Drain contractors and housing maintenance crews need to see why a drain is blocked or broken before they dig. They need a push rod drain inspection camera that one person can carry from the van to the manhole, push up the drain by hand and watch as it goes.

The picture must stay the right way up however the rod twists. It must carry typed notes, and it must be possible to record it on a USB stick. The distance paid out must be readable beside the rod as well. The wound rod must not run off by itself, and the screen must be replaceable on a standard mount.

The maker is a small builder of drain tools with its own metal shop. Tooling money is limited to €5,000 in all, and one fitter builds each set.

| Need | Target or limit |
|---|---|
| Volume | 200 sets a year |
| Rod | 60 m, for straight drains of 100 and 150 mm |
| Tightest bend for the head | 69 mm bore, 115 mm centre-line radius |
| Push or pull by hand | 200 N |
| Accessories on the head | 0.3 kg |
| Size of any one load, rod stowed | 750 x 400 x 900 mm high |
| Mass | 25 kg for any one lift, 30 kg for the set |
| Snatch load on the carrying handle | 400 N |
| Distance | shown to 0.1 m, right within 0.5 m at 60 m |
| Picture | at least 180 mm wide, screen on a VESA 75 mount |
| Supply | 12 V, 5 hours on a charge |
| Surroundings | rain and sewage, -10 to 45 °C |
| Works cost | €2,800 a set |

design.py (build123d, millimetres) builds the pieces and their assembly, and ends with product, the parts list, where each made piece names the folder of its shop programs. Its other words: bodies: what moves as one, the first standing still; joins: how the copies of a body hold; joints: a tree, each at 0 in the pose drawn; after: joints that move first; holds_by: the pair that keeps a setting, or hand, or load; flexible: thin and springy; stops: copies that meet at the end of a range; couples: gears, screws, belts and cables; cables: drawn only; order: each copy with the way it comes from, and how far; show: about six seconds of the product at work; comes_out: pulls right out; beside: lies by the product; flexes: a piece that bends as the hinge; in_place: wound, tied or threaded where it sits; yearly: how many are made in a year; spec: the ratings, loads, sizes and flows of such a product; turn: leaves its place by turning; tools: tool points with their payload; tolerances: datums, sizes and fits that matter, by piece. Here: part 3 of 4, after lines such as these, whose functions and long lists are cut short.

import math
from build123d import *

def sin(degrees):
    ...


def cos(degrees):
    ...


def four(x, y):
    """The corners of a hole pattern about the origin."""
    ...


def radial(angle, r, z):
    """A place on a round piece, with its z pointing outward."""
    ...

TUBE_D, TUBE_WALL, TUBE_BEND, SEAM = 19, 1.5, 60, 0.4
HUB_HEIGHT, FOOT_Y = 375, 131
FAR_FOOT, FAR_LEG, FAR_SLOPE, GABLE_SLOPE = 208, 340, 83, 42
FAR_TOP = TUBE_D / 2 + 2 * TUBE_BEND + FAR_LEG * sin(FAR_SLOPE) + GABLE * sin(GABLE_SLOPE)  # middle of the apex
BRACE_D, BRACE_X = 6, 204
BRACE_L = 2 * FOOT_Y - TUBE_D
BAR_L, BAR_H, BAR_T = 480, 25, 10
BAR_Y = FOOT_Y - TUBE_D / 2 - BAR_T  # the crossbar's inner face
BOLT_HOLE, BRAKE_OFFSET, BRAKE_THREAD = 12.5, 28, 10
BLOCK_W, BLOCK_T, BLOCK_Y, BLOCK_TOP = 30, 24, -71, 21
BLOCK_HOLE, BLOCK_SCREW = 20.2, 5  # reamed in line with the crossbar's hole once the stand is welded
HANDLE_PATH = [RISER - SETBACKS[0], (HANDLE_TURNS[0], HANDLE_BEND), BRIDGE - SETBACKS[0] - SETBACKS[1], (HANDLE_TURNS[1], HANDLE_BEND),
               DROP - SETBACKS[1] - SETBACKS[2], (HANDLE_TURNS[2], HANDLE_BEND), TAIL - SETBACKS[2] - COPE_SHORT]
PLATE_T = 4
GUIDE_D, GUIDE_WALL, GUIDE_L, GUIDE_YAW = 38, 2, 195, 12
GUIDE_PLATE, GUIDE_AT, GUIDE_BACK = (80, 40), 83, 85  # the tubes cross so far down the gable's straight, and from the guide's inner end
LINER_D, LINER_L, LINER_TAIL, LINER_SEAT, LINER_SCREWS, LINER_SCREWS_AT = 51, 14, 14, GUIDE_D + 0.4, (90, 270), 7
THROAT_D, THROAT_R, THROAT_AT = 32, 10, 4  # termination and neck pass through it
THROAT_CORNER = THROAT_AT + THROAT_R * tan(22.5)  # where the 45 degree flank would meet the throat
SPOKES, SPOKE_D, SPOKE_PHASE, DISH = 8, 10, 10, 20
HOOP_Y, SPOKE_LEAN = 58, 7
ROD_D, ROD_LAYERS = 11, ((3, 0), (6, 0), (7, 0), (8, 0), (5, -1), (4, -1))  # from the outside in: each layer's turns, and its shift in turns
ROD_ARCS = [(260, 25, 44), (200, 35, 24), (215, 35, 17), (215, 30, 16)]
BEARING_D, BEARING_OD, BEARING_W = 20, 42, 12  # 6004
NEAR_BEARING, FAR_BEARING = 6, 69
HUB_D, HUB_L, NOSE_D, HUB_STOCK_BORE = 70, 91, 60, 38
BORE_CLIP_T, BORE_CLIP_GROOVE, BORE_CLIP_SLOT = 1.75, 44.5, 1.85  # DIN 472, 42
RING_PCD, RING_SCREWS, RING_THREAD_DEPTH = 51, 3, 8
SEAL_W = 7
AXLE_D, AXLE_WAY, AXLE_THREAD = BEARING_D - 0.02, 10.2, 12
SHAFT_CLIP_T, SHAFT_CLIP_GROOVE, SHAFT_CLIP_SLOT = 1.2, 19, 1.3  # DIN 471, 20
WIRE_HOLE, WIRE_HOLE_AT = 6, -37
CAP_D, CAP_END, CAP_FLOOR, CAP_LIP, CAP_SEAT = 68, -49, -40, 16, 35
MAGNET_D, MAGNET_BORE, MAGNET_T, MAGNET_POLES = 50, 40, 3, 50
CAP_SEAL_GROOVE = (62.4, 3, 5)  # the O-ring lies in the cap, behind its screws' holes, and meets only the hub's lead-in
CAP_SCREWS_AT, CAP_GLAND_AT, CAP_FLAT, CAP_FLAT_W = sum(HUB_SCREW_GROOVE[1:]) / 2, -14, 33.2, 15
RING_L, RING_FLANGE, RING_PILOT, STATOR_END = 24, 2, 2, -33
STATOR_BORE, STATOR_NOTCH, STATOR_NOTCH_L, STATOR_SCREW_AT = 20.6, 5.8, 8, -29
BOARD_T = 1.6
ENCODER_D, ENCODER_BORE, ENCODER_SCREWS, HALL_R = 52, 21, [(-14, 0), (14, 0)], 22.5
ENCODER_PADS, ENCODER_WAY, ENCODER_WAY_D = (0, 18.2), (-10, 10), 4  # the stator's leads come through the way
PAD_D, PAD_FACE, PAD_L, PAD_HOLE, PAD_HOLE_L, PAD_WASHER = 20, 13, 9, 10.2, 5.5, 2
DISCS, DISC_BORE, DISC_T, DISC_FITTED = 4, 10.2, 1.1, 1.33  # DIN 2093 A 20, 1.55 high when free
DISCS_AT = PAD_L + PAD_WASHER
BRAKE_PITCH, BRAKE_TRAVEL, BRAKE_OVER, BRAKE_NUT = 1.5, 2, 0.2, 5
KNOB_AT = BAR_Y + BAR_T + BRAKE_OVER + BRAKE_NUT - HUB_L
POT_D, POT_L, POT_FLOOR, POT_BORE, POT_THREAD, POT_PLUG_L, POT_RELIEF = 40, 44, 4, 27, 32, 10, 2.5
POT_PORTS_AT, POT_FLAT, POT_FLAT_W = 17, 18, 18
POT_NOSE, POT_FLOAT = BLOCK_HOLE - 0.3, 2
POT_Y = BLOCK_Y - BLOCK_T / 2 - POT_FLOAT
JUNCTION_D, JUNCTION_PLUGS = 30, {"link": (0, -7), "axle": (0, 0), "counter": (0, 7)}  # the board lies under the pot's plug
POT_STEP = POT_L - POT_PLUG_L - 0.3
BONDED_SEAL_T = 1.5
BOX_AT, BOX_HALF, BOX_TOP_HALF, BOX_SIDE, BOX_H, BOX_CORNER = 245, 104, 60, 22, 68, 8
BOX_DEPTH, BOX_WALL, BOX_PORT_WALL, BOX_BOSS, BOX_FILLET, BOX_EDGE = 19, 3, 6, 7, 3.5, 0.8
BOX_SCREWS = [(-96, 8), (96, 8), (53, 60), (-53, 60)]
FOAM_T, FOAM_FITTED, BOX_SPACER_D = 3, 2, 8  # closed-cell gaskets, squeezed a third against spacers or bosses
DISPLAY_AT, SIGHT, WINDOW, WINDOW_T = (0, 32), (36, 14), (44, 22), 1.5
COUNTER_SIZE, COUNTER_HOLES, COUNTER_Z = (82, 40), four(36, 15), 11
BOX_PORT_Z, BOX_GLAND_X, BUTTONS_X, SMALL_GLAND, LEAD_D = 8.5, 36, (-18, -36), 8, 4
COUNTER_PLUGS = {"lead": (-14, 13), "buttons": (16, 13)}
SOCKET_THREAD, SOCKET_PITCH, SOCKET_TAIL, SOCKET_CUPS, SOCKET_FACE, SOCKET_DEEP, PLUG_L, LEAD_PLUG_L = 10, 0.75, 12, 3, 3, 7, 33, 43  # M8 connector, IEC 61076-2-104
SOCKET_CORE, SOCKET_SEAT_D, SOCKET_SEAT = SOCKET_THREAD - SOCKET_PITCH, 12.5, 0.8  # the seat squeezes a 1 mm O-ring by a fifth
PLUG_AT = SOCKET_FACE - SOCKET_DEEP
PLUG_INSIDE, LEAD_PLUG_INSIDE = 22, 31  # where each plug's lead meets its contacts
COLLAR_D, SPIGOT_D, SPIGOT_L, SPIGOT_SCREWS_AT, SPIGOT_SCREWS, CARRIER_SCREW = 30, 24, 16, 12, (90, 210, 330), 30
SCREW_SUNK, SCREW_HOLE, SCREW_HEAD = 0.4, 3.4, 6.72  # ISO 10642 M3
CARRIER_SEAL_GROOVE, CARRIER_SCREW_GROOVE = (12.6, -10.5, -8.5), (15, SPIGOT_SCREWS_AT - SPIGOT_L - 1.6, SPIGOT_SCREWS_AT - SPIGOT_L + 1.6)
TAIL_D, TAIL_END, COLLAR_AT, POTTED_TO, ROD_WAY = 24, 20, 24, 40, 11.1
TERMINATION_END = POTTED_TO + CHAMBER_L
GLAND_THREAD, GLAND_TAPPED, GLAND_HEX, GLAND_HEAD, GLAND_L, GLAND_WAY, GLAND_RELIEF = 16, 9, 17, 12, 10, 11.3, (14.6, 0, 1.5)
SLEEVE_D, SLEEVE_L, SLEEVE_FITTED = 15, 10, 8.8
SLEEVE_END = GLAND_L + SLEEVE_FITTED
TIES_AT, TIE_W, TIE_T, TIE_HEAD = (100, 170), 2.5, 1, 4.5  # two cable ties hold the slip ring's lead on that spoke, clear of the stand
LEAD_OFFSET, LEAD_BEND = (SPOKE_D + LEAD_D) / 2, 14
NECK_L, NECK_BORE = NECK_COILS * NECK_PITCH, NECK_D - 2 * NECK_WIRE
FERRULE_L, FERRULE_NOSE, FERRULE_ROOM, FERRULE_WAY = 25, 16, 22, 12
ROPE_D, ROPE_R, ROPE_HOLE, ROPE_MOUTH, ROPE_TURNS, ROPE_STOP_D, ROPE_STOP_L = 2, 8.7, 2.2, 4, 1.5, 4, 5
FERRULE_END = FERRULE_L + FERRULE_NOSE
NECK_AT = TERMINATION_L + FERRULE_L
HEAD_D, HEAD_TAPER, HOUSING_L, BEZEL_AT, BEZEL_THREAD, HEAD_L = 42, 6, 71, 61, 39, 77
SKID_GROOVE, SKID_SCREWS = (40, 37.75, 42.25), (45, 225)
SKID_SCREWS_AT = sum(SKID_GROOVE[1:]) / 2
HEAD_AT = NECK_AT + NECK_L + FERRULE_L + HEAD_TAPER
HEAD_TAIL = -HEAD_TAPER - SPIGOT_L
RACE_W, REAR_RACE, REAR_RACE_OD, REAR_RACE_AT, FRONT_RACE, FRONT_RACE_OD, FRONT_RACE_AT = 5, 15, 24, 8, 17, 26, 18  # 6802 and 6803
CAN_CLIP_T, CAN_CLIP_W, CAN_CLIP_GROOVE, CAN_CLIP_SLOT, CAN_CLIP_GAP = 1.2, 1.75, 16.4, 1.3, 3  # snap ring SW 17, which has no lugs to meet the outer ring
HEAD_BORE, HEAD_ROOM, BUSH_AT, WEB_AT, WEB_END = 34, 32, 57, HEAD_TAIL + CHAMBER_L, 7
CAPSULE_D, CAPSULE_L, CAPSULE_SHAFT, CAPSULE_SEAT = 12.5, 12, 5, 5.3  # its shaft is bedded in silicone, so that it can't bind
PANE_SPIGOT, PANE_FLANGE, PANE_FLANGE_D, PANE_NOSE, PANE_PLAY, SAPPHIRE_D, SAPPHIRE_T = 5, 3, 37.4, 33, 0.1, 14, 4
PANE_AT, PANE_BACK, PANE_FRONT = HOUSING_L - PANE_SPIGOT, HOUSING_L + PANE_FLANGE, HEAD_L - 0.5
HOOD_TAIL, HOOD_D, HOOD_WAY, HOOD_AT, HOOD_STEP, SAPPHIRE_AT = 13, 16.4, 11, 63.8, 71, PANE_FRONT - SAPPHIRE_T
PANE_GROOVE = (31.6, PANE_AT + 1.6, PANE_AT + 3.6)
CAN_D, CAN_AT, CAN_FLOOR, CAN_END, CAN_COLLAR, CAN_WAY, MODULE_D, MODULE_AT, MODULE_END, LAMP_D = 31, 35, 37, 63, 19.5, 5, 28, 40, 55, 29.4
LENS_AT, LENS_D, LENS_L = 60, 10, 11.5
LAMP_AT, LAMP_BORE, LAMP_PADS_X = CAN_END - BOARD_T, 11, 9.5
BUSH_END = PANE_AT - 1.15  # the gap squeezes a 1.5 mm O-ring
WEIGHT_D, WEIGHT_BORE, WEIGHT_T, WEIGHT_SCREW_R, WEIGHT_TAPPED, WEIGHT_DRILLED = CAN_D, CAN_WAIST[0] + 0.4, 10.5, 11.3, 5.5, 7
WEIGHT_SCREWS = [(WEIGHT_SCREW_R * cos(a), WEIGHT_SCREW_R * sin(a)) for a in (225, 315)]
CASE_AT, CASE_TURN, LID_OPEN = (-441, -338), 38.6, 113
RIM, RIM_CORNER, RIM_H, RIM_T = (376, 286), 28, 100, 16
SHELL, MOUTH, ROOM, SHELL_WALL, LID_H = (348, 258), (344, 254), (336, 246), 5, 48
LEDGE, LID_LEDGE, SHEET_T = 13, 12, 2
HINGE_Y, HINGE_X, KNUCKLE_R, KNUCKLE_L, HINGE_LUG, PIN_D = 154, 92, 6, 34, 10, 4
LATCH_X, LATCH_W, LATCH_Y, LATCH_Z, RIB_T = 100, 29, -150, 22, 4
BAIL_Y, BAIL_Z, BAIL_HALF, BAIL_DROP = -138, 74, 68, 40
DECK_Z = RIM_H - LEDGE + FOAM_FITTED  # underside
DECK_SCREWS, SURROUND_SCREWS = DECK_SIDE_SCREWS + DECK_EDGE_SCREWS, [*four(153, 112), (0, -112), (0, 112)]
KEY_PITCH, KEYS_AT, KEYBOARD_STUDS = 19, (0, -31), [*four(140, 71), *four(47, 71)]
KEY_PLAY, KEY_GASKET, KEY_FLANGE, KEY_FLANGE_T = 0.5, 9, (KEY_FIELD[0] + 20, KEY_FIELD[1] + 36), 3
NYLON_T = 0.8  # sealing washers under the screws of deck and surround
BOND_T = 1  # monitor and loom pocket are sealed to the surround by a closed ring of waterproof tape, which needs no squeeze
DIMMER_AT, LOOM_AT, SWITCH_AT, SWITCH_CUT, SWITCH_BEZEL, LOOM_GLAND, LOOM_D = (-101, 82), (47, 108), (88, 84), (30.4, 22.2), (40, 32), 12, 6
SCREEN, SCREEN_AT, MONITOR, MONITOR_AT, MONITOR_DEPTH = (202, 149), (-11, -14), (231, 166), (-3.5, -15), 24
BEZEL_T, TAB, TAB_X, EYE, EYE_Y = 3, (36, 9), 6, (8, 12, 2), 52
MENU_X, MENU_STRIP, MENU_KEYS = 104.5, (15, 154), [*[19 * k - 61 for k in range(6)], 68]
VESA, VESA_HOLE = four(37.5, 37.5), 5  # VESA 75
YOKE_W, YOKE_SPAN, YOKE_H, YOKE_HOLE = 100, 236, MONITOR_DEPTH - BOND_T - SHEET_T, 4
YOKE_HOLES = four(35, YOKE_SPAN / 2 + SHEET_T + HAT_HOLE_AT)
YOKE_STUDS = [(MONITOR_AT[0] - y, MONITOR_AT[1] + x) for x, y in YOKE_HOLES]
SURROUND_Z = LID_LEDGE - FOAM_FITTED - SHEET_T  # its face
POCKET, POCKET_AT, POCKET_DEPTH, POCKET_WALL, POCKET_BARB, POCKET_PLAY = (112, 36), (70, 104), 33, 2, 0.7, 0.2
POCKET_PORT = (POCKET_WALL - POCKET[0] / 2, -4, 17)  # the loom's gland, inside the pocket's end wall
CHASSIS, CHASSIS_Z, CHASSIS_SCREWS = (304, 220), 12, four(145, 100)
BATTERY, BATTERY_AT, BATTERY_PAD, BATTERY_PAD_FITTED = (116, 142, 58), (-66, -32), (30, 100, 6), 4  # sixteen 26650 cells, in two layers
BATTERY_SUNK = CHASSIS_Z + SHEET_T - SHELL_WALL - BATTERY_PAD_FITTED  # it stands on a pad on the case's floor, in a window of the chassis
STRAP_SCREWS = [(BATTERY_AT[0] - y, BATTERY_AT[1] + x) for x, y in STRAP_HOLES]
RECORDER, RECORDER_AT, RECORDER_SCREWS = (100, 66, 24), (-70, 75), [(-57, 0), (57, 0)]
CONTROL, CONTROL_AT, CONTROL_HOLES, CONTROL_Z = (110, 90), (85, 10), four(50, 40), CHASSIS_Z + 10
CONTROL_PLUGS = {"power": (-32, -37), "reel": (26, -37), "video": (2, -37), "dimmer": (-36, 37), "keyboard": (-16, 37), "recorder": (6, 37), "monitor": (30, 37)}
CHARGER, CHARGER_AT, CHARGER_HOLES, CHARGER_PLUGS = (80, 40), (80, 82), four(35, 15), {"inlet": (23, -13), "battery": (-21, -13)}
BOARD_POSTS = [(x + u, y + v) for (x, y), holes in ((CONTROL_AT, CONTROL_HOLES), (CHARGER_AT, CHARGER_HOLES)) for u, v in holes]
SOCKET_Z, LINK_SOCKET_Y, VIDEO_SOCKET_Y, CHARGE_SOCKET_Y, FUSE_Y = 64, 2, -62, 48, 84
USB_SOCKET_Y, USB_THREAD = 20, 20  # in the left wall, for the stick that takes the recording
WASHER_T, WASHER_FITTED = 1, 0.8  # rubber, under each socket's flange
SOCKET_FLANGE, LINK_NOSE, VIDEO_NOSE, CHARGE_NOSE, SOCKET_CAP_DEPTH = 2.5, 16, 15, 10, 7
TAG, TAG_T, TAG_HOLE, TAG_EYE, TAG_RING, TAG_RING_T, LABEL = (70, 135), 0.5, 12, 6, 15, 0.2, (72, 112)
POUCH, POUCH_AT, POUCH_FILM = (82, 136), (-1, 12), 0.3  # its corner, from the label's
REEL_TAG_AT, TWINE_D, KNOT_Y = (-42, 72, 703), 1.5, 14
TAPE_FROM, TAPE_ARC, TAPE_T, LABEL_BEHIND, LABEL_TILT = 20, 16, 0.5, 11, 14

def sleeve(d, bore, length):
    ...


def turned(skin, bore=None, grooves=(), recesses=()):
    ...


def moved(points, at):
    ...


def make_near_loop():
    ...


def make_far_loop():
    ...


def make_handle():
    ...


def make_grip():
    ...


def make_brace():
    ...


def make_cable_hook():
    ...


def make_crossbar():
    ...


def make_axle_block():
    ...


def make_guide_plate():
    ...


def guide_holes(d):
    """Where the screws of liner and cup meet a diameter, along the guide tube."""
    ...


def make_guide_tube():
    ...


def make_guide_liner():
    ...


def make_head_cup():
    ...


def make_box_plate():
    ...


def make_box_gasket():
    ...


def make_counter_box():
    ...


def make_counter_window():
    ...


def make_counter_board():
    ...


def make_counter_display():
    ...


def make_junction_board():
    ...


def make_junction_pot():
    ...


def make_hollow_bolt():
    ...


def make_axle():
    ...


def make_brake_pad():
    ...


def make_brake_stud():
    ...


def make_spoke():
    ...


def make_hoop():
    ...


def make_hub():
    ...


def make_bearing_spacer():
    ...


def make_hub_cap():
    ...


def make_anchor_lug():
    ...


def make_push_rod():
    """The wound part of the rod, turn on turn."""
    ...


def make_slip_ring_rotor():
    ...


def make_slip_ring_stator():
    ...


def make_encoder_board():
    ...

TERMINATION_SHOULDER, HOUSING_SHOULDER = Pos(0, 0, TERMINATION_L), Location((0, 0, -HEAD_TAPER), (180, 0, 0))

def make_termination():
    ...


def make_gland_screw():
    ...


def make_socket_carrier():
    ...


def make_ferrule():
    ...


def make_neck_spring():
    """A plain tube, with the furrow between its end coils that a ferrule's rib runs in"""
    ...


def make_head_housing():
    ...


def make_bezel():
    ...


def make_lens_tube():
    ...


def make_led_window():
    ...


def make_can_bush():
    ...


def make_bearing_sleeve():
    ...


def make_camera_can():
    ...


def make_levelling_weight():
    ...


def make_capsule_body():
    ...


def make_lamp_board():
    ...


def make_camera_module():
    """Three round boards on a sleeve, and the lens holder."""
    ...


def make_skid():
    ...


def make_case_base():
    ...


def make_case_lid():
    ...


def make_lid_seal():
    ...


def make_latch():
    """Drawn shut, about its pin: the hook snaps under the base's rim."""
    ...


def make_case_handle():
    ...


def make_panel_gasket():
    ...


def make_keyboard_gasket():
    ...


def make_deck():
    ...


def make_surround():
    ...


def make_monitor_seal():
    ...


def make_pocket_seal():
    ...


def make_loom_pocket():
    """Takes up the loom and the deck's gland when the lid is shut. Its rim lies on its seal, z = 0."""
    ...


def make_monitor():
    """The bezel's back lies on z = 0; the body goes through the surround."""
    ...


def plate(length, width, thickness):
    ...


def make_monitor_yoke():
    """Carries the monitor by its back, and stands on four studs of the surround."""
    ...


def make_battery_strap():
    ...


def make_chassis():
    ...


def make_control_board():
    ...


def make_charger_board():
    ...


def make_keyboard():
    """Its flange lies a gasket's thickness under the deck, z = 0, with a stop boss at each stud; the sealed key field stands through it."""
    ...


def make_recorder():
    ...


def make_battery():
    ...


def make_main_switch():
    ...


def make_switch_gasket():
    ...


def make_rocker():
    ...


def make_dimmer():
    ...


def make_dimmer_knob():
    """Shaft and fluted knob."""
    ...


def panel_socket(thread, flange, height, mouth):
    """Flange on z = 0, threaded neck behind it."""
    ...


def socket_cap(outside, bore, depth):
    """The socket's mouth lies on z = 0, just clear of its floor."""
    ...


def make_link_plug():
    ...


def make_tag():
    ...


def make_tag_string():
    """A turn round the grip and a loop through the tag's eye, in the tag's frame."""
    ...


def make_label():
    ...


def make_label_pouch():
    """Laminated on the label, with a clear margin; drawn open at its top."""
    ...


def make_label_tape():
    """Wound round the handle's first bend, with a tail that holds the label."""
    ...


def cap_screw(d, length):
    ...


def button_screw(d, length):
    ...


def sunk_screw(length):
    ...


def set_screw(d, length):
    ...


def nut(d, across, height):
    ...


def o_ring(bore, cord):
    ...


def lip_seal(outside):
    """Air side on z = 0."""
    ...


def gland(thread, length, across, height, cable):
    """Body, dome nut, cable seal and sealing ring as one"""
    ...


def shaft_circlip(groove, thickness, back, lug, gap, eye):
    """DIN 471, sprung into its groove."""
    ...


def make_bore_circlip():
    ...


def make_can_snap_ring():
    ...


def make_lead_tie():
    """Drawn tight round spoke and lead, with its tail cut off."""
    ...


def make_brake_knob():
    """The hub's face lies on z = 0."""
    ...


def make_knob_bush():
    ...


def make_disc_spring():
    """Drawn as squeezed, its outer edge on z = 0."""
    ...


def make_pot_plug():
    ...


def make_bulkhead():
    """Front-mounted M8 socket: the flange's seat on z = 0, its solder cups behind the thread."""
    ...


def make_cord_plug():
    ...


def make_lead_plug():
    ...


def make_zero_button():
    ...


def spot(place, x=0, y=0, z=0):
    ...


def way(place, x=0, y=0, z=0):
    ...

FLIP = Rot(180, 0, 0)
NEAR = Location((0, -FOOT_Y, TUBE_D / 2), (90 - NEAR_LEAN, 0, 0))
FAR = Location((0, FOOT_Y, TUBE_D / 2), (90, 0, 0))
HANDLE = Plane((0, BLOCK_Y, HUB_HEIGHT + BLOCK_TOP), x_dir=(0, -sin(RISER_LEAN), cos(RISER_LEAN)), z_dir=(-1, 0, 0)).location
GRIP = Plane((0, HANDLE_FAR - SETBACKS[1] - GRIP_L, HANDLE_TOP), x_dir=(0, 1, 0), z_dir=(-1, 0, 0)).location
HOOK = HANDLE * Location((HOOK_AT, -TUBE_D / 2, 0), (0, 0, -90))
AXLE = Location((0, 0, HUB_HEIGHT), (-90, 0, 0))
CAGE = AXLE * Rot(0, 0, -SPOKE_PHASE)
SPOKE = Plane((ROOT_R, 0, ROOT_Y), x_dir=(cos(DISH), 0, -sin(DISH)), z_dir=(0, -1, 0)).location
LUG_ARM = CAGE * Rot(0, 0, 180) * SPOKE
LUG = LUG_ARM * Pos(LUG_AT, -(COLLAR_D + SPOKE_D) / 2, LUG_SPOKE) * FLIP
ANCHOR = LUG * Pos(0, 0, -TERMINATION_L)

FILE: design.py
CAP_GLAND = CAGE * Location((-CAP_FLAT, 0, CAP_GLAND_AT), (0, -90, 0))
ENCODER = AXLE * Pos(0, 0, STATOR_END) * Rot(0, 180, 0)
BRAKE = AXLE * Pos(-BRAKE_OFFSET, 0, HUB_L)
KNOB = BRAKE * Pos(0, 0, KNOB_AT)
POT = Location((0, POT_Y, HUB_HEIGHT), (90, 0, 0))
JUNCTION = POT * Pos(0, 0, POT_STEP) * FLIP
LINK_GLAND = POT * Location((-POT_FLAT, 0, POT_PORTS_AT), (0, -90, 0))
LEAD_GLAND = POT * Location((0, POT_FLAT, POT_PORTS_AT), (-90, 0, 0))
PLATE = NEAR * Pos(0, BOX_AT, TUBE_D / 2)
BOX = PLATE * Pos(0, 0, PLATE_T + FOAM_FITTED)
COUNTER = BOX * Pos(*DISPLAY_AT, COUNTER_Z) * Rot(0, 180, 0)
BOX_PORTS = [BOX * Location((x, BOX_H, BOX_PORT_Z), (-90, 0, 0)) for x in (BOX_GLAND_X, *BUTTONS_X)]
OUTWARD, DOWN_GABLE = Vector(-cos(GUIDE_YAW), sin(GUIDE_YAW), 0), Vector(-cos(GABLE_SLOPE), 0, -sin(GABLE_SLOPE))
GABLE_TOP = Vector(-TUBE_BEND * sin(GABLE_SLOPE), FOOT_Y, FAR_TOP - TUBE_BEND * (1 - cos(GABLE_SLOPE)))
GUIDE_SEAT = Plane(GABLE_TOP + DOWN_GABLE * GUIDE_AT, x_dir=OUTWARD + DOWN_GABLE, z_dir=OUTWARD.cross(DOWN_GABLE)).location * Pos(0, 0, TUBE_D / 2)
GUIDE = Plane(spot(GUIDE_SEAT, z=PLATE_T + GUIDE_D / 2), x_dir=Vector(0, 0, 1).cross(OUTWARD), z_dir=OUTWARD).location * Pos(0, 0, -GUIDE_BACK)
LINER, CUP = GUIDE * Rot(0, 180, 0), GUIDE * Pos(0, 0, GUIDE_L)
HEAD = CUP * Pos(0, 0, THROAT_CORNER + (HEAD_D - THROAT_D) / 2)  # its taper lies in the cup's funnel
ROD_END = HEAD * Pos(0, 0, -HEAD_AT)
LAMP = HEAD * Pos(0, 0, LAMP_AT)
FERRULES = [ROD_END * TERMINATION_SHOULDER, HEAD * HOUSING_SHOULDER]
SHOULDERS = (LUG, *FERRULES)
BULKHEADS = ANCHOR_SOCKET, ROD_SOCKET, HEAD_SOCKET = [place * Pos(0, 0, SPIGOT_L) for place in SHOULDERS]
LINK_PLUG = Location((15, -130, 272), (0, 90, 0))

TAPE = HANDLE * Pos(HANDLE_PATH[0], 0, 0)
LABEL_CORNER = TAPE * Plane((30, LABEL_BEHIND, 12), x_dir=(-sin(LABEL_TILT), 0, cos(LABEL_TILT)), z_dir=(0, 1, 0)).location
CASE = Location((*CASE_AT, 0), (0, 0, CASE_TURN))
HINGE = CASE * Pos(0, HINGE_Y, RIM_H)
LID = HINGE * Rot(-LID_OPEN, 0, 0) * Pos(0, -HINGE_Y, 0)
LATCHES = [LID * Pos(side * LATCH_X, LATCH_Y, LATCH_Z) * Rot(-90, 0, 0) for side in (-1, 1)]
BAIL = CASE * Pos(0, BAIL_Y, BAIL_Z)
DECK = CASE * Pos(0, 0, DECK_Z)
SWITCH = DECK * Pos(*SWITCH_AT, SHEET_T + WASHER_FITTED)
FACE = LID * Pos(0, 0, SURROUND_Z)
MONITOR_SEAT, POCKET_SEAT = [FACE * Pos(*at, -BOND_T) for at in (MONITOR_AT, POCKET_AT)]
LOOM_PORTS = DECK_PORT, LID_PORT = DECK * Pos(*LOOM_AT, SHEET_T), POCKET_SEAT * Location(POCKET_PORT, (0, 90, 0))
YOKE = FACE * Pos(*MONITOR_AT, SHEET_T) * Rot(0, 0, 90)
FLOOR = CASE * Pos(0, 0, CHASSIS_Z + SHEET_T)
MAIN_BOARD, CHARGE_BOARD = [CASE * Pos(*at, CONTROL_Z) for at in (CONTROL_AT, CHARGER_AT)]
LINK_SOCKET, VIDEO_SOCKET, CHARGE_SOCKET, FUSE = [CASE * Location((SHELL[0] / 2 + WASHER_FITTED, y, SOCKET_Z), (0, 90, 0)) for y in (LINK_SOCKET_Y, VIDEO_SOCKET_Y, CHARGE_SOCKET_Y, FUSE_Y)]
SOCKET_CAPS = [place * Pos(0, 0, nose) for place, nose in ((LINK_SOCKET, LINK_NOSE), (VIDEO_SOCKET, VIDEO_NOSE), (CHARGE_SOCKET, CHARGE_NOSE))]
USB_SOCKET = CASE * Location((-SHELL[0] / 2 - WASHER_FITTED, USB_SOCKET_Y, SOCKET_Z), (0, -90, 0))
UNDER_FLANGE = Pos(0, 0, -(WASHER_T + WASHER_FITTED) / 2)
INSIDE = Pos(0, 0, (ROOM[0] - SHELL[0]) / 2 - WASHER_FITTED) * FLIP
CASE_TAG = CASE * Pos(24, -172, (TAG[1] - TAG_HOLE) * sin(30)) * Rot(0, 0, 21) * Rot(30, 0, 0)
REEL_TAG = Location(REEL_TAG_AT, (90, 0, 0))
CHASSIS_NUTS = moved(RECORDER_SCREWS, RECORDER_AT)

if __name__ == "__main__":
    brace, spoke, termination, ferrule, gasket, tag = make_brace(), make_spoke(), make_termination(), make_ferrule(), make_panel_gasket(), make_tag()
    inner_ring, outer_ring = sleeve(27, BEARING_D, BEARING_W), sleeve(BEARING_OD, 27.6, BEARING_W)
    shaft_clip, guide_screw, eyelet = shaft_circlip(SHAFT_CLIP_GROOVE, SHAFT_CLIP_T, 2.6, 4, 3.6, 2), sunk_screw(8), sleeve(TAG_RING, TAG_EYE, TAG_RING_T)
    bore_clip, bulkhead, cord_plug, disc, lead_tie = make_bore_circlip(), make_bulkhead(), make_cord_plug(), make_disc_spring(), make_lead_tie()
    loom_gland, loom_nut = gland(LOOM_GLAND, 7, 15, 21, LOOM_D), nut(LOOM_GLAND, 18, 5)
    gland_screw, carrier, carrier_ring, m3_sunk, m3_set, skid_screw = make_gland_screw(), make_socket_carrier(), o_ring(12.5, 1.5), sunk_screw(6), set_screw(3, 4), set_screw(4, 8)
    long_stud, nylon_washer, rubber_cap = sleeve(3, 0, 12), sleeve(9, 4.3, NYLON_T), socket_cap(14.5, 11.2, SOCKET_CAP_DEPTH)
    small_gland, button, latch, rod_sleeve = gland(SMALL_GLAND, 5, 11, 14, LEAD_D), make_zero_button(), make_latch(), sleeve(SLEEVE_D, ROD_D, SLEEVE_L)
    socket_ring, rope_stop, box_spacer = o_ring(SOCKET_THREAD, 1), sleeve(ROPE_STOP_D, ROPE_D, ROPE_STOP_L), sleeve(BOX_SPACER_D, 4.3, FOAM_FITTED)
    m2, m3, m3_short, m4, m4_short, m4_long, m4_set = cap_screw(2, 6), cap_screw(3, 8), button_screw(3, 5), button_screw(4, 10), button_screw(4, 8), button_screw(4, 25), set_screw(4, 5)
    hinge_pin, short_pin, stud, stud_nut, standoff = sleeve(PIN_D, 0, 55), sleeve(PIN_D, 0, 40), sleeve(3, 0, 10), nut(3, 5.5, 4), sleeve(4.2, 3, 10)
    clinch, socket_nut, socket_seal = turned([(5.4, -0.9), (5.4, 0), (7.9, 0), (7.9, 2)], [(4, -0.9), (4, 2)]), nut(12, 15, 3), sleeve(16, 12, WASHER_T)
    assembly = Compound(children=[
        NEAR * Pos(SEAM / 2, 0, 0) * make_near_loop(),  # Near loop-1
        FAR * Pos(SEAM / 2, 0, 0) * make_far_loop(),  # Far loop-1
        *[Location((side * BRACE_X, -BRACE_L / 2, TUBE_D / 2), (-90, 0, 0)) * brace for side in (-1, 1)],  # Brace
        Pos(0, BAR_Y + BAR_T / 2, HUB_HEIGHT) * make_crossbar(),  # Crossbar-1
        Pos(0, BLOCK_Y, HUB_HEIGHT) * make_axle_block(),  # Axle block-1
        HANDLE * make_handle(),  # Handle-1
        GRIP * make_grip(),  # Grip-1
        HOOK * make_cable_hook(),  # Cable hook-1
        PLATE * make_box_plate(),  # Box plate-1
        GUIDE_SEAT * make_guide_plate(),  # Guide plate-1
        GUIDE * make_guide_tube(),  # Guide tube-1
        LINER * make_guide_liner(),  # Guide liner-1
        CUP * make_head_cup(),  # Head cup-1
        *[GUIDE * place * guide_screw for place in guide_holes(LINER_D - 2 * SCREW_SUNK)],  # Guide screw
        AXLE * make_axle(),  # Axle-1
        AXLE * Location((0, AXLE_WAY / 2 - 0.6, WIRE_HOLE_AT), (-90, 0, 0)) * sleeve(WIRE_HOLE + 0.3, 4, 6),  # Wire bush-1
        *[AXLE * Pos(0, 0, z) * shaft_clip for z in (NEAR_BEARING - SHAFT_CLIP_T, FAR_BEARING + BEARING_W)],  # Shaft circlip
        *[AXLE * Pos(0, 0, z) * inner_ring for z in (NEAR_BEARING, FAR_BEARING)],  # Hub bearing inner ring
        AXLE * Pos(0, 0, BAR_Y + BAR_T) * sleeve(24, 13, 2.5),  # Axle washer-1
        AXLE * Pos(0, 0, BAR_Y + BAR_T + 2.5) * cap_screw(12, 25),  # Axle bolt-1
        AXLE * make_slip_ring_stator(),  # Slip ring stator-1
        AXLE * radial(-90, AXLE_D / 2, STATOR_SCREW_AT) * cap_screw(3, 4),  # Stator screw-1
        ENCODER * make_encoder_board(),  # Encoder board-1
        *[ENCODER * Pos(*at, BOARD_T) * m2 for at in ENCODER_SCREWS],  # Small screw
        POT * make_junction_pot(),  # Junction pot-1
        POT * Pos(0, 0, POT_FLOOR) * sleeve(18, 12.7, BONDED_SEAL_T),  # Bolt seal-1
        POT * Pos(0, 0, POT_FLOOR + BONDED_SEAL_T) * make_hollow_bolt(),  # Hollow bolt-1
        Pos(0, BLOCK_Y, HUB_HEIGHT) * radial(0, POT_NOSE / 2 + 6, 0) * set_screw(BLOCK_SCREW, 6),  # Pot screw-1
        JUNCTION * make_junction_board(),  # Junction board-1
        POT * Pos(0, 0, POT_L) * make_pot_plug(),  # Pot plug-1
        LINK_GLAND * gland(12, 7, 15, 21, 6.5),  # Link gland-1
        LEAD_GLAND * small_gland,  # Lead gland-1
        LINK_PLUG * make_link_plug(),  # Link plug-1
        PLATE * Pos(0, 0, PLATE_T) * make_box_gasket(),  # Box gasket-1
        *[PLATE * Pos(*at, PLATE_T) * box_spacer for at in BOX_SCREWS],  # Box spacer
        BOX * make_counter_box(),  # Counter box-1
        BOX * Pos(*DISPLAY_AT, BOX_DEPTH - WINDOW_T) * make_counter_window(),  # Counter window-1
        BOX * Pos(*DISPLAY_AT, COUNTER_Z) * make_counter_display(),  # Counter display-1
        COUNTER * make_counter_board(),  # Counter board-1
        *[COUNTER * Pos(*at, BOARD_T) * m3_short for at in COUNTER_HOLES],  # Board screw
        BOX_PORTS[0] * small_gland,  # Lead gland-2
        *[port * button for port in BOX_PORTS[1:]],  # Zero button
        *[BOX * Pos(*at, BOX_DEPTH) * m4_long for at in BOX_SCREWS],  # Box screw
        TAPE * make_label_tape(),  # Label tape-1
        LABEL_CORNER * make_label_pouch(),  # Label pouch-1
        LABEL_CORNER * Pos(LABEL[0] / 2, -LABEL[1] / 2, POUCH_FILM) * make_label(),  # Label-1
        REEL_TAG * tag,  # Tag-1
        REEL_TAG * Pos(0, 0, TAG_T) * eyelet,  # Tag ring-1
        REEL_TAG * make_tag_string(),  # Tag string-1

        BRAKE * make_brake_pad(),  # Brake pad-1
        BRAKE * Pos(0, 0, PAD_L) * sleeve(PAD_D, 10.5, PAD_WASHER),  # Brake washer-1
        *[BRAKE * Location((0, 0, DISCS_AT + (k + k % 2) * DISC_FITTED), (180 * (k % 2), 0, 0)) * disc for k in range(DISCS)],  # Disc spring
        BRAKE * make_brake_stud(),  # Brake stud-1
        KNOB * Pos(0, 0, -BRAKE_NUT) * nut(BRAKE_THREAD, 16, BRAKE_NUT),  # Brake nut-1
        KNOB * make_brake_knob(),  # Brake knob-1
        KNOB * make_knob_bush(),  # Knob bush-1

        CAGE * make_hub(),  # Hub-1
        *[CAGE * Rot(0, 0, 360 / SPOKES * k) * SPOKE * spoke for k in range(SPOKES)],  # Spoke
        CAGE * Pos(0, 0, HOOP_Y) * make_hoop(),  # Hoop-1
        LUG * make_anchor_lug(),  # Anchor lug-1
        CAGE * make_push_rod(),  # Push rod-1
        *[CAGE * Pos(0, 0, z) * outer_ring for z in (NEAR_BEARING, FAR_BEARING)],  # Hub bearing outer ring
        CAGE * Pos(0, 0, NEAR_BEARING + BEARING_W) * make_bearing_spacer(),  # Bearing spacer-1
        *[CAGE * Pos(0, 0, z) * bore_clip for z in (NEAR_BEARING - BORE_CLIP_T, FAR_BEARING + BEARING_W)],  # Bore circlip
        CAGE * Pos(0, 0, HUB_L) * FLIP * lip_seal(BEARING_OD),  # Hub seal-1
        CAGE * make_slip_ring_rotor(),  # Slip ring rotor-1
        *[CAGE * Rot(0, 0, 360 / RING_SCREWS * k) * Pos(RING_PCD / 2, 0, -RING_FLANGE) * FLIP * m3 for k in range(RING_SCREWS)],  # Slip ring screw
        CAGE * Pos(0, 0, sum(CAP_SEAL_GROOVE[1:]) / 2) * o_ring(NOSE_D, 1.5),  # Cap O-ring-1
        CAGE * make_hub_cap(),  # Hub cap-1
        CAGE * Pos(0, 0, CAP_FLOOR - SEAL_W) * lip_seal(CAP_SEAT),  # Cap seal-1
        CAGE * Pos(0, 0, CAP_FLOOR) * sleeve(MAGNET_D, MAGNET_BORE, MAGNET_T),  # Encoder magnet-1
        *[CAGE * Rot(0, 0, 360 / RING_SCREWS * k) * Location((CAP_D / 2, 0, CAP_SCREWS_AT), (0, 90, 0)) * m4_set for k in range(RING_SCREWS)],  # Cap screw
        CAP_GLAND * small_gland,  # Lead gland-3
        ANCHOR_SOCKET * Pos(0, 0, PLUG_AT) * make_lead_plug(),  # Lead plug-1
        *[LUG_ARM * Location((x, 0, 0), (0, -90, 0)) * lead_tie for x in TIES_AT],  # Lead tie

        *[place * termination for place in (ANCHOR, ROD_END)],  # Termination
        *[place * Pos(0, 0, SLEEVE_END - SLEEVE_L) * rod_sleeve for place in (ANCHOR, ROD_END)],  # Rod sleeve
        *[place * gland_screw for place in (ANCHOR, ROD_END)],  # Gland screw
        *[place * carrier for place in BULKHEADS],  # Socket carrier
        *[place * Pos(0, 0, sum(CARRIER_SEAL_GROOVE[1:]) / 2) * carrier_ring for place in BULKHEADS],  # Carrier O-ring
        *[place * Pos(0, 0, -SOCKET_SEAT / 2) * socket_ring for place in BULKHEADS],  # Socket O-ring
        *[place * bulkhead for place in BULKHEADS],  # Bulkhead socket
        *[place * radial(CARRIER_SCREW, CARRIER_SCREW_GROOVE[0] / 2 + 4, SPIGOT_SCREWS_AT) * m3_set for place in SHOULDERS],  # Carrier screw
        *[place * radial(angle, COLLAR_D / 2 - SCREW_SUNK, SPIGOT_SCREWS_AT) * m3_sunk for place in SHOULDERS for angle in SPIGOT_SCREWS],  # Spigot screw
        *[place * Pos(0, 0, PLUG_AT) * cord_plug for place in (ROD_SOCKET, HEAD_SOCKET)],  # Cord plug
        *[place * ferrule for place in FERRULES],  # Ferrule
        *[place * Pos(0, ROPE_R, FERRULE_ROOM - ROPE_STOP_L) * rope_stop for place in FERRULES],  # Rope stop
        ROD_END * Pos(0, 0, NECK_AT) * make_neck_spring(),  # Neck spring-1
        HEAD * make_skid(),  # Skid-1
        *[HEAD * radial(angle, SKID_GROOVE[0] / 2 + 8, SKID_SCREWS_AT) * skid_screw for angle in SKID_SCREWS],  # Skid screw
        HEAD * make_head_housing(),  # Head housing-1
        HEAD * Pos(0, 0, WEB_AT) * sleeve(CAPSULE_SHAFT, 3, REAR_RACE_AT + CAPSULE_L - 2 - WEB_AT),  # Capsule shaft-1
        HEAD * Pos(0, 0, REAR_RACE_AT) * sleeve(REAR_RACE_OD, 18.3, RACE_W),  # Rear bearing outer ring-1
        HEAD * Pos(0, 0, FRONT_RACE_AT) * sleeve(FRONT_RACE_OD, 20.3, RACE_W),  # Front bearing outer ring-1
        HEAD * make_bearing_sleeve(),  # Bearing sleeve-1
        HEAD * make_can_bush(),  # Can bush-1
        HEAD * Pos(0, 0, (BUSH_END + PANE_AT) / 2) * o_ring(31, 1.5),  # Bush O-ring-1
        HEAD * make_led_window(),  # LED window-1
        HEAD * Pos(0, 0, sum(PANE_GROOVE[1:]) / 2) * o_ring(31.5, 1.5),  # Window O-ring-1
        HEAD * make_lens_tube(),  # Lens tube-1
        HEAD * Pos(0, 0, SAPPHIRE_AT) * sleeve(SAPPHIRE_D, 0, SAPPHIRE_T),  # Lens window-1
        HEAD * make_bezel(),  # Bezel-1
        HEAD * make_camera_can(),  # Camera can-1
        HEAD * Pos(0, 0, REAR_RACE_AT) * sleeve(17.9, REAR_RACE, RACE_W),  # Rear bearing inner ring-1
        HEAD * Pos(0, 0, FRONT_RACE_AT) * sleeve(19.9, FRONT_RACE, RACE_W),  # Front bearing inner ring-1
        HEAD * Pos(0, 0, FRONT_RACE_AT - CAN_CLIP_T) * make_can_snap_ring(),  # Can snap ring-1
        HEAD * Pos(0, 0, REAR_RACE_AT) * make_capsule_body(),  # Capsule body-1
        HEAD * Pos(0, 0, CAN_AT - WEIGHT_T) * make_levelling_weight(),  # Levelling weight-1
        *[HEAD * Pos(*at, CAN_FLOOR) * m2 for at in WEIGHT_SCREWS],  # Small screw
        HEAD * make_camera_module(),  # Camera module-1
        HEAD * Pos(0, 0, LENS_AT) * sleeve(LENS_D, 0, LENS_L),  # Lens-1
        LAMP * make_lamp_board(),  # Lamp board-1

        CASE * make_case_base(),  # Case base-1
        *[HINGE * Location((side * HINGE_X - 27.5, 0, 0), (0, 90, 0)) * hinge_pin for side in (-1, 1)],  # Hinge pin
        *[BAIL * Location((side * (BAIL_HALF - 16), 0, 0), (0, side * 90, 0)) * short_pin for side in (-1, 1)],  # Case pin
        BAIL * make_case_handle(),  # Case handle-1
        FLOOR * Pos(0, 0, -SHEET_T) * make_chassis(),  # Chassis-1
        *[FLOOR * Pos(*at, -SHEET_T) * FLIP * clinch for at in CHASSIS_NUTS],  # Clinch nut
        *[FLOOR * Pos(*at, -SHEET_T) * standoff for at in BOARD_POSTS],  # Standoff
        *[FLOOR * Pos(*at, 0) * m4_short for at in CHASSIS_SCREWS],  # Chassis screw
        *[FLOOR * Pos(*at, SHEET_T) * m4_short for at in CHASSIS_NUTS],  # Chassis screw
        FLOOR * Pos(*BATTERY_AT, -BATTERY_SUNK) * make_battery(),  # Battery-1
        FLOOR * Pos(*BATTERY_AT, -BATTERY_SUNK - BATTERY_PAD[2]) * plate(*BATTERY_PAD),  # Battery pad-1
        FLOOR * Pos(*BATTERY_AT, 0) * Rot(0, 0, 90) * make_battery_strap(),  # Battery strap-1
        *[FLOOR * Pos(*at, SHEET_T) * m4 for at in STRAP_SCREWS],  # Strap screw
        FLOOR * Pos(*RECORDER_AT, 0) * make_recorder(),  # Recorder-1
        MAIN_BOARD * make_control_board(),  # Control board-1
        CHARGE_BOARD * make_charger_board(),  # Charger board-1
        *[CASE * Pos(*at, CONTROL_Z + BOARD_T) * m3_short for at in BOARD_POSTS],  # Board screw
        LINK_SOCKET * panel_socket(16, 21, LINK_NOSE, 13.2),  # Link socket-1
        LINK_SOCKET * INSIDE * nut(16, 19, 3),  # Link socket nut-1
        VIDEO_SOCKET * panel_socket(12, 16, VIDEO_NOSE, 8.3),  # Video socket-1
        CHARGE_SOCKET * panel_socket(12, 16, CHARGE_NOSE, 8.3),  # Charge socket-1
        SOCKET_CAPS[0] * socket_cap(20, 16, LINK_NOSE - SOCKET_FLANGE),  # Link socket cap-1
        *[place * rubber_cap for place in SOCKET_CAPS[1:]],  # Socket cap
        FUSE * panel_socket(12, 16, 5, 0),  # Fuse holder-1
        *[place * INSIDE * socket_nut for place in (VIDEO_SOCKET, CHARGE_SOCKET, FUSE)],  # Socket nut
        USB_SOCKET * panel_socket(USB_THREAD, 25, 8, 0),  # USB socket-1
        USB_SOCKET * INSIDE * nut(USB_THREAD, 24, 3),  # USB socket nut-1
        USB_SOCKET * UNDER_FLANGE * sleeve(25, USB_THREAD, WASHER_T),  # USB socket seal-1
        LINK_SOCKET * UNDER_FLANGE * sleeve(21, 16, WASHER_T),  # Link socket seal-1
        *[place * UNDER_FLANGE * socket_seal for place in (VIDEO_SOCKET, CHARGE_SOCKET, FUSE)],  # Socket seal
        CASE * Pos(0, 0, RIM_H - LEDGE) * gasket,  # Panel gasket-1
        DECK * make_deck(),  # Deck-1
        *[DECK * Pos(*at, SHEET_T) * FLIP * long_stud for at in moved(KEYBOARD_STUDS, KEYS_AT)],  # Keyboard stud
        DECK * Pos(*KEYS_AT, -FOAM_FITTED) * make_keyboard_gasket(),  # Keyboard gasket-1
        DECK * Pos(*KEYS_AT, 0) * make_keyboard(),  # Keyboard-1
        *[DECK * Pos(*at, -FOAM_FITTED - KEY_FLANGE_T) * FLIP * stud_nut for at in moved(KEYBOARD_STUDS, KEYS_AT)],  # Keyboard nut
        SWITCH * UNDER_FLANGE * make_switch_gasket(),  # Switch gasket-1
        SWITCH * make_main_switch(),  # Main switch-1
        SWITCH * Pos(0, 0, 3) * make_rocker(),  # Rocker-1
        DECK * Pos(*DIMMER_AT, -WASHER_FITTED) * make_dimmer(),  # Dimmer-1
        DECK * Pos(*DIMMER_AT, 0) * UNDER_FLANGE * sleeve(12, 7, WASHER_T),  # Dimmer seal-1
        DECK * Pos(*DIMMER_AT, SHEET_T) * nut(7, 10, 2),  # Dimmer nut-1
        DECK * Pos(*DIMMER_AT, 0) * make_dimmer_knob(),  # Dimmer knob-1
        *[port * loom_gland for port in LOOM_PORTS],  # Loom gland
        *[port * Pos(0, 0, -wall) * FLIP * loom_nut for port, wall in zip(LOOM_PORTS, (SHEET_T, POCKET_WALL))],  # Loom gland nut
        *[DECK * Pos(*at, SHEET_T) * nylon_washer for at in DECK_SCREWS],  # Deck washer
        *[DECK * Pos(*at, SHEET_T + NYLON_T) * m4 for at in DECK_SCREWS],  # Panel screw
        CASE_TAG * tag,  # Tag-2
        CASE_TAG * Pos(0, 0, TAG_T) * eyelet,  # Tag ring-2

        LID * make_case_lid(),  # Case lid-1
        LID * Pos(0, 0, 2) * make_lid_seal(),  # Lid seal-1
        *[place * latch for place in LATCHES],  # Latch
        *[place * Location((-20, 0, 0), (0, 90, 0)) * short_pin for place in LATCHES],  # Case pin
        LID * Pos(0, 0, LID_LEDGE - FOAM_T) * gasket,  # Panel gasket-2
        FACE * make_surround(),  # Surround-1
        POCKET_SEAT * make_pocket_seal(),  # Pocket seal-1
        POCKET_SEAT * make_loom_pocket(),  # Loom pocket-1
        MONITOR_SEAT * make_monitor_seal(),  # Monitor seal-1
        MONITOR_SEAT * make_monitor(),  # Monitor-1
        FACE * Pos(*SCREEN_AT, -BOND_T - BEZEL_T / 2) * plate(*SCREEN, BEZEL_T / 2),  # Screen-1
        MONITOR_SEAT * Pos(MENU_X, EYE_Y, -BEZEL_T) * plate(*EYE),  # Remote eye-1
        YOKE * make_monitor_yoke(),  # Monitor yoke-1
        *[FACE * Pos(*at, 0) * stud for at in YOKE_STUDS],  # Yoke stud
        *[YOKE * Pos(*at, SHEET_T) * stud_nut for at in YOKE_HOLES],  # Yoke nut
        *[YOKE * Pos(*at, YOKE_H + SHEET_T) * m4_short for at in VESA],  # Monitor screw
        *[FACE * Pos(*at, 0) * FLIP * nylon_washer for at in SURROUND_SCREWS],  # Surround washer
        *[FACE * Pos(*at, -NYLON_T) * FLIP * m4 for at in SURROUND_SCREWS],  # Panel screw
    ])


# ---- Wiring

def at(body, place, x=0, y=0, z=0, toward=None):
    """A point of a cable, in the frame of a piece."""
    return [body, spot(place, x, y, z), toward and way(place, *toward)]


def cable(d, finish, *points):
    """Where no direction is given, the cable heads from the point before to the point after."""
    places = [Vector(point[1]) for point in points]
    ways = [(places[min(k + 1, len(places) - 1)] - places[max(k - 1, 0)]).normalized() for k in range(len(places))]
    return {"d": d, "finish": finish, "through": [[body, place, given or tuple(heading)] for (body, place, given), heading in zip(points, ways)]}


WORLD, BLUE, BLACK = Location(), "#3f8fd8 plastic", "black rubber"
X, Y, Z, NX, NY, NZ = (1, 0, 0), (0, 1, 0), (0, 0, 1), (-1, 0, 0), (0, -1, 0), (0, 0, -1)
OUT, BACK = way(GUIDE, *Z), way(GUIDE, *NZ)  # along the feed
LINK_D, LINK_TURNS = 6.5, 10
LEAD_OUT = PLUG_AT + LEAD_PLUG_L + 2
CORE_COLOURS = ("red plastic", BLACK, "yellow plastic", "white plastic")  # 12 V, ground, video and lamp return

# The hank of link cable, as (x, z) round its innermost and its outermost turn, and one slack turn
HANK_INSIDE = [(-15, 520), (-52, 466), (-75, 386), (-94, 297), (-55, 254), (19, 244), (93, 247), (125, 305), (90, 396), (35, 495)]
HANK_OUTSIDE = [(-15, 556), (-79, 505), (-113, 409), (-118, 281), (-58, 200), (28, 192), (118, 235), (169, 342), (142, 467), (58, 548)]
HANK_SLACK = [(-15, 564), (-85, 510), (-120, 408), (-124, 278), (-55, 187), (52, 174), (155, 222), (209, 357), (161, 486), (62, 557)]
HANK_Y = (-130, -138, -146)
HANK_TIE = Plane((129, HANK_Y[1], 278), x_dir=(cos(35), 0, -sin(35)), z_dir=(sin(35), 0, cos(35))).location


def hank():
    turns = []
    for k in range(LINK_TURNS - 1):
        share = (k // 3 + (k % 3) / 3) / 2.7
        turns.append([(xi + (xo - xi) * share, HANK_Y[k % 3], zi + (zo - zi) * share) for (xi, zi), (xo, zo) in zip(HANK_INSIDE, HANK_OUTSIDE)])
    turns.append([(x, HANK_Y[2], z) for x, z in HANK_SLACK])
    return [at("stand", WORLD, *point) for turn in turns[::-1] for point in turn][3:]


def free_rod():
    """From the coil to the parked termination's gland."""
    (x, y, z), heading = spot(ROD_END, z=-GLAND_HEAD), 0
    points = [at("stand", WORLD, x, y, z, OUT)]
    for radius, angle, next_y in ROD_ARCS:
        chord = 2 * radius * sin(angle / 2)
        x, z, heading, slope, y = x + chord * cos(heading - angle / 2), z + chord * sin(heading - angle / 2), heading - angle, (y - next_y) / chord, next_y
        points.append(at("stand", WORLD, x, y, z, tuple(Vector(-cos(heading), slope, -sin(heading)).normalized())))
    return [["cage", *points[-1][1:]], *points[-2:0:-1]]


def neck_cord(turns=2, radius=5.5):
    """A coiled cord, drawn with few turns"""
    start, end, count = TERMINATION_END + PLUG_AT + PLUG_L, HEAD_AT + HEAD_TAIL - PLUG_AT - PLUG_L, 6 * turns
    return [at("rod end" if 2 * k <= count else "head", ROD_END, radius * sin(180 * k / count) * cos(60 * k), radius * sin(180 * k / count) * sin(60 * k), start + (end - start) * k / count) for k in range(1, count)]


def safety_rope():
    """From stop to stop, with its slack lying round the cord."""
    start, span, count = NECK_AT + FERRULE_NOSE, NECK_L - 2 * FERRULE_NOSE, round(8 * ROPE_TURNS)
    slack = [at("rod end" if 2 * k <= count else "head", ROD_END, -ROPE_R * sin(45 * k), ROPE_R * cos(45 * k), start + span * k / count) for k in range(1, count)]
    ends = (FERRULE_ROOM - ROPE_STOP_L, FERRULE_END - 1)
    return [*[at("rod end", FERRULES[0], 0, ROPE_R, z, Z) for z in ends], *slack, *[at("head", FERRULES[1], 0, ROPE_R, z, NZ) for z in ends[::-1]]]


def to_lamp(side):
    """A wire's way along the can's floor, through its slot past the camera module, and to its pad on the lamp board."""
    x, r = side * 0.6, (CAN_D + MODULE_D) / 4
    return [at("camera", HEAD, x, r - 2.6, CAN_FLOOR + 0.8, Y), at("camera", HEAD, x, r, CAN_FLOOR + 3.4, Z), at("camera", HEAD, x, r, MODULE_END - 0.5, Z), at("camera", HEAD, 2 * x, r - 2.7, MODULE_END + 2.2, (side * 0.45, -0.89, 0)),
            at("camera", HEAD, side * LAMP_PADS_X, 3, LAMP_AT - 3, NY), at("camera", LAMP, side * LAMP_PADS_X, 0, 0, Z)]


def to_junction(plug, *points):
    """Cores in the pot that end in their plug on the junction board."""
    return [*points, at("stand", JUNCTION, *JUNCTION_PLUGS[plug], BOARD_T + 3, NZ), at("stand", JUNCTION, *JUNCTION_PLUGS[plug], BOARD_T, NZ)]


def to_board(plug, *points, pin=0):
    """A lead of the case that ends in its plug on the control board or the charger board; a single core goes to its pin, so many pitches from the middle."""
    board, (x, y) = (MAIN_BOARD, CONTROL_PLUGS[plug]) if plug in CONTROL_PLUGS else (CHARGE_BOARD, CHARGER_PLUGS[plug])
    return [*points, at("stand", board, x + 2.5 * pin, y, 14, NZ), at("stand", board, x + 2.5 * pin, y, BOARD_T, NZ)]


# Supply: battery 12.8 V -> 3 A fuse -> main switch -> control board. The controller starts, stops and plays the recorder by a serial line.
#   12 V, 1.15 A, from the control board's step-down converter: monitor 0.6 A (hinge loom), recorder 0.3 A, and the reel 0.25 A through a 0.5 A resettable fuse (link cable).
#   5 V, 0.12 A, from the control board's regulator: controller, overlay chip and its 27 MHz clock, keyboard and dimmer.
#   5 V, 0.03 A, from the counter board's regulator: its controller, the display and the two Hall latches (axle lead).
# Charging: any 19 V, 2 A adapter -> charge socket -> blocking diode -> charger board -> fuse -> battery, at 1.5 A up to 14.2 V (3.55 V a cell).
#   A timer of 8.8 hours ends the charge once the pack is full, and the pack's thermistor stops it below 0 and above 40 C.
# Lamp: 24 LEDs, 0.1 A, dimmed by the control board's MOSFET in the lamp return. Camera: 12 V, 0.1 A, PAL video back.
#   Both run by link cable, axle lead, hub slip ring, spoke lead, rod, neck cord and capsule slip ring. No axis has a motor.
CABLES = [
    # The rod is one length: its anchored end joins the coil's near flank, and its free run leaves the innermost layer. The turns between are the coil.
    # Each stripped and potted end is drawn as rod, and its cores, which are soldered to the socket's cups, without their slack
    cable(ROD_D, BLUE, *free_rod(), at("rod end", ROD_END, 0, 0, -GLAND_HEAD, Z), at("rod end", ROD_END, 0, 0, POTTED_TO, Z)),
    cable(ROD_D, BLUE, at("cage", ANCHOR, 0, 0, POTTED_TO, NZ), at("cage", ANCHOR, 0, 0, -GLAND_HEAD, NZ), at("cage", CAGE, -196, 200, -32, (0.6, 0.78, 0.18)), at("cage", CAGE, -50, 288, -22, (0.98, 0.2, 0)), free_rod()[0]),
    *[cable(0.8, finish, at(body, place, 0, 0, POTTED_TO, Z), at(body, place, x, y, TERMINATION_END - SOCKET_TAIL - SOCKET_CUPS, Z))
      for body, place in (("cage", ANCHOR), ("rod end", ROD_END)) for finish, (x, y) in zip(CORE_COLOURS, four(1.2, 1.2))],
    # Spoke lead: the slip ring rotor's own lead, with no joint or slack under the cap. Its plug is fitted last, and it is then tied to the spoke.
    cable(LEAD_D, BLACK, at("cage", ANCHOR_SOCKET, 0, 0, PLUG_AT + LEAD_PLUG_INSIDE, Z), at("cage", ANCHOR_SOCKET, 0, 0, LEAD_OUT, Z), at("cage", ANCHOR_SOCKET, -LEAD_BEND, -2, LEAD_OUT + LEAD_BEND, NX),
          at("cage", ANCHOR_SOCKET, -2 * LEAD_BEND, -6, LEAD_OUT, NZ), *[at("cage", LUG_ARM, x, -LEAD_OFFSET, 0, NX) for x in TIES_AT[::-1]],
          at("cage", CAP_GLAND, 0, 0, 18, NZ), at("cage", CAP_GLAND, 0, 0, 21 - CAP_FLAT, NZ)),
    # Axle lead: four single cores from the encoder and four from the slip ring's stator. They lie in the axle while the cage goes in, and their contacts
    # pass the hollow bolt before they go in their plug. Axle lead, link cable and counter lead each have a keyed socket on the junction board.
    cable(2, BLACK, at("stand", ENCODER, *ENCODER_PADS, BOARD_T, (0, -0.6, 1)), at("stand", AXLE, 0, 11, WIRE_HOLE_AT, NY)),
    cable(2, BLACK, at("stand", ENCODER, *ENCODER_WAY, 0, Z), at("stand", ENCODER, ENCODER_WAY[0] + 2, ENCODER_WAY[1] + 3, BOARD_T + 2.4), at("stand", AXLE, 2.5, 14.5, WIRE_HOLE_AT), at("stand", AXLE, 0, 11, WIRE_HOLE_AT, NY)),
    cable(3, BLACK, *to_junction("axle", at("stand", AXLE, 0, 11, WIRE_HOLE_AT, NY), at("stand", AXLE, 0, 5, WIRE_HOLE_AT, NY), at("stand", AXLE, 0, 0, WIRE_HOLE_AT - 8, NZ), at("stand", POT, 0, 0, POT_FLOOR + 6, Z))),
    cable(2.5, BLACK, *to_junction("link", at("stand", LINK_GLAND, 0, 0, -7, NZ))),
    cable(2.5, BLACK, *to_junction("counter", at("stand", LEAD_GLAND, 0, 0, -5, NZ), at("stand", POT, 4, 0, POT_PORTS_AT + 2))),
    # Counter lead: its loop lets the box be lifted off
    cable(LEAD_D, BLACK, at("stand", LEAD_GLAND, 0, 0, -5, Z), *[at("stand", LEAD_GLAND, BOX_GLAND_X / 2 * (1 - cos(a)), 0, 15 + BOX_GLAND_X / 2 * sin(a), (sin(a), 0, cos(a))) for a in range(0, 181, 45)],
          at("stand", BOX_PORTS[0], 0, 0, 18, NZ), at("stand", BOX_PORTS[0], 0, 0, -7, NZ)),
    cable(2.5, BLACK, at("stand", BOX_PORTS[0], 0, 0, -7, NZ), at("stand", COUNTER, -32, 19, 7), at("stand", COUNTER, -22, 14, 10), at("stand", COUNTER, *COUNTER_PLUGS["lead"], BOARD_T + 3, (0.6, 0, -0.8))),
    *[cable(1, finish, at("stand", port, side * 1.5, 0, -12, NZ), at("stand", COUNTER, -0.7 * x - side, 18, 7.5), at("stand", COUNTER, COUNTER_PLUGS["buttons"][0] - side, COUNTER_PLUGS["buttons"][1], BOARD_T + 3, NZ))
      for port, x in zip(BOX_PORTS[1:], BUTTONS_X) for side, finish in ((1, "red plastic"), (-1, BLACK))],
    cable(LINK_D, BLUE, at("stand", LINK_GLAND, 0, 0, -7, Z), at("stand", LINK_GLAND, 0, 0, 22, Z), at("stand", WORLD, -92, -110, 358), at("stand", WORLD, -128, -128, 318), *hank(),
          at("stand", WORLD, -15, -124, 518), at("stand", WORLD, -46, -122, 466), at("stand", WORLD, -70, -124, 386), at("stand", WORLD, -88, -138, 297), at("stand", WORLD, -45, -152, 250),
          at("stand", WORLD, 90, -152, 228, X), at("stand", WORLD, 113, -141, 250, (0, 0.3, 1)), at("stand", LINK_PLUG, 0, 0, 75, NZ), at("stand", LINK_PLUG, 0, 0, 32, NZ)),
    # Neck: cord and safety rope. Head: socket, capsule slip ring, camera and lamp.
    cable(LEAD_D, BLACK, at("rod end", ROD_SOCKET, 0, 0, PLUG_AT + PLUG_INSIDE, Z), at("rod end", ROD_SOCKET, 0, 0, PLUG_AT + PLUG_L, Z), *neck_cord(),
          at("head", HEAD_SOCKET, 0, 0, PLUG_AT + PLUG_L, NZ), at("head", HEAD_SOCKET, 0, 0, PLUG_AT + PLUG_INSIDE, NZ)),
    cable(ROPE_D, "stainless steel", *safety_rope()),
    *[cable(0.8, finish, at("head", HEAD, x, y, HEAD_TAIL + SOCKET_TAIL + SOCKET_CUPS, Z), at("head", HEAD, x, y, WEB_END, Z)) for finish, (x, y) in zip(CORE_COLOURS, four(0.5, 0.5))],
    # Three cores end on the module. The lamp has its 12 V from the module's terminal, and the fourth core as its return.
    *[cable(0.8, finish, at("camera", HEAD, x, y, REAR_RACE_AT + CAPSULE_L, Z), at("camera", HEAD, x, y, MODULE_AT, Z)) for finish, (x, y) in zip(CORE_COLOURS[:3], four(0.5, 0.5))],
    cable(0.8, CORE_COLOURS[0], at("camera", HEAD, -0.5, -0.5, MODULE_AT, (0.4, 0.6, -0.7)), at("camera", HEAD, 1.6, 5, CAN_FLOOR + 0.8, Y), *to_lamp(1)),
    cable(0.8, CORE_COLOURS[3], *[at("camera", HEAD, -0.5, 0.5, z, Z) for z in (REAR_RACE_AT + CAPSULE_L, CAN_FLOOR - 2)], at("camera", HEAD, -0.6, 3.3, CAN_FLOOR + 0.8, Y), *to_lamp(-1)),
    # Case
    cable(2, "red plastic", at("stand", FLOOR, BATTERY_AT[0] + BATTERY[0] / 2, 12, 20, X), at("stand", CASE, 60, 40, 62), at("stand", FUSE, 0, 0, -45, Z), at("stand", FUSE, 0, 0, -20, Z)),
    cable(2, "red plastic", at("stand", FUSE, 0, 3, -20, NZ), at("stand", CASE, 120, 92, 52), at("stand", DECK, SWITCH_AT[0] + 6, SWITCH_AT[1], -26, Z)),
    cable(2, "red plastic", *to_board("power", at("stand", DECK, SWITCH_AT[0] - 6, SWITCH_AT[1], -26, NZ), at("stand", CASE, 66, 30, 50), pin=-1)),
    cable(2, BLACK, *to_board("power", at("stand", FLOOR, BATTERY_AT[0] + BATTERY[0] / 2, 2, 20, X))),
    *[cable(2, finish, *to_board("inlet", at("stand", CHARGE_SOCKET, 0, 2 * side, -20, NZ), pin=-side / 2)) for side, finish in ((1, "red plastic"), (-1, BLACK))],
    cable(2, "red plastic", *to_board("battery", at("stand", FUSE, 0, -3, -20, NZ), at("stand", CASE, 90, 74, 54), pin=1.5)),
    cable(2, BLACK, *to_board("battery", at("stand", FLOOR, BATTERY_AT[0] + BATTERY[0] / 2, 2, 20, X), at("stand", CASE, 30, 20, 48), pin=0.5)),
    *[cable(1, "white plastic", *to_board("battery", at("stand", FLOOR, BATTERY_AT[0] + BATTERY[0] / 2, 28 + 2 * pin, 20, X), at("stand", CASE, 26 + 2 * pin, 34, 46), pin=pin)) for pin in (-1.5, -0.5)],  # thermistor
    cable(4, BLACK, *to_board("reel", at("stand", LINK_SOCKET, 0, 0, -20, NZ))),
    cable(2.5, BLACK, *to_board("video", at("stand", VIDEO_SOCKET, 0, 0, -20, NZ), at("stand", CASE, 105, -48, 58))),
    cable(2.5, BLACK, *to_board("dimmer", at("stand", DECK, *DIMMER_AT, -8.5, NZ), at("stand", CASE, -60, 74, 60), at("stand", CASE, 25, 54, 56))),
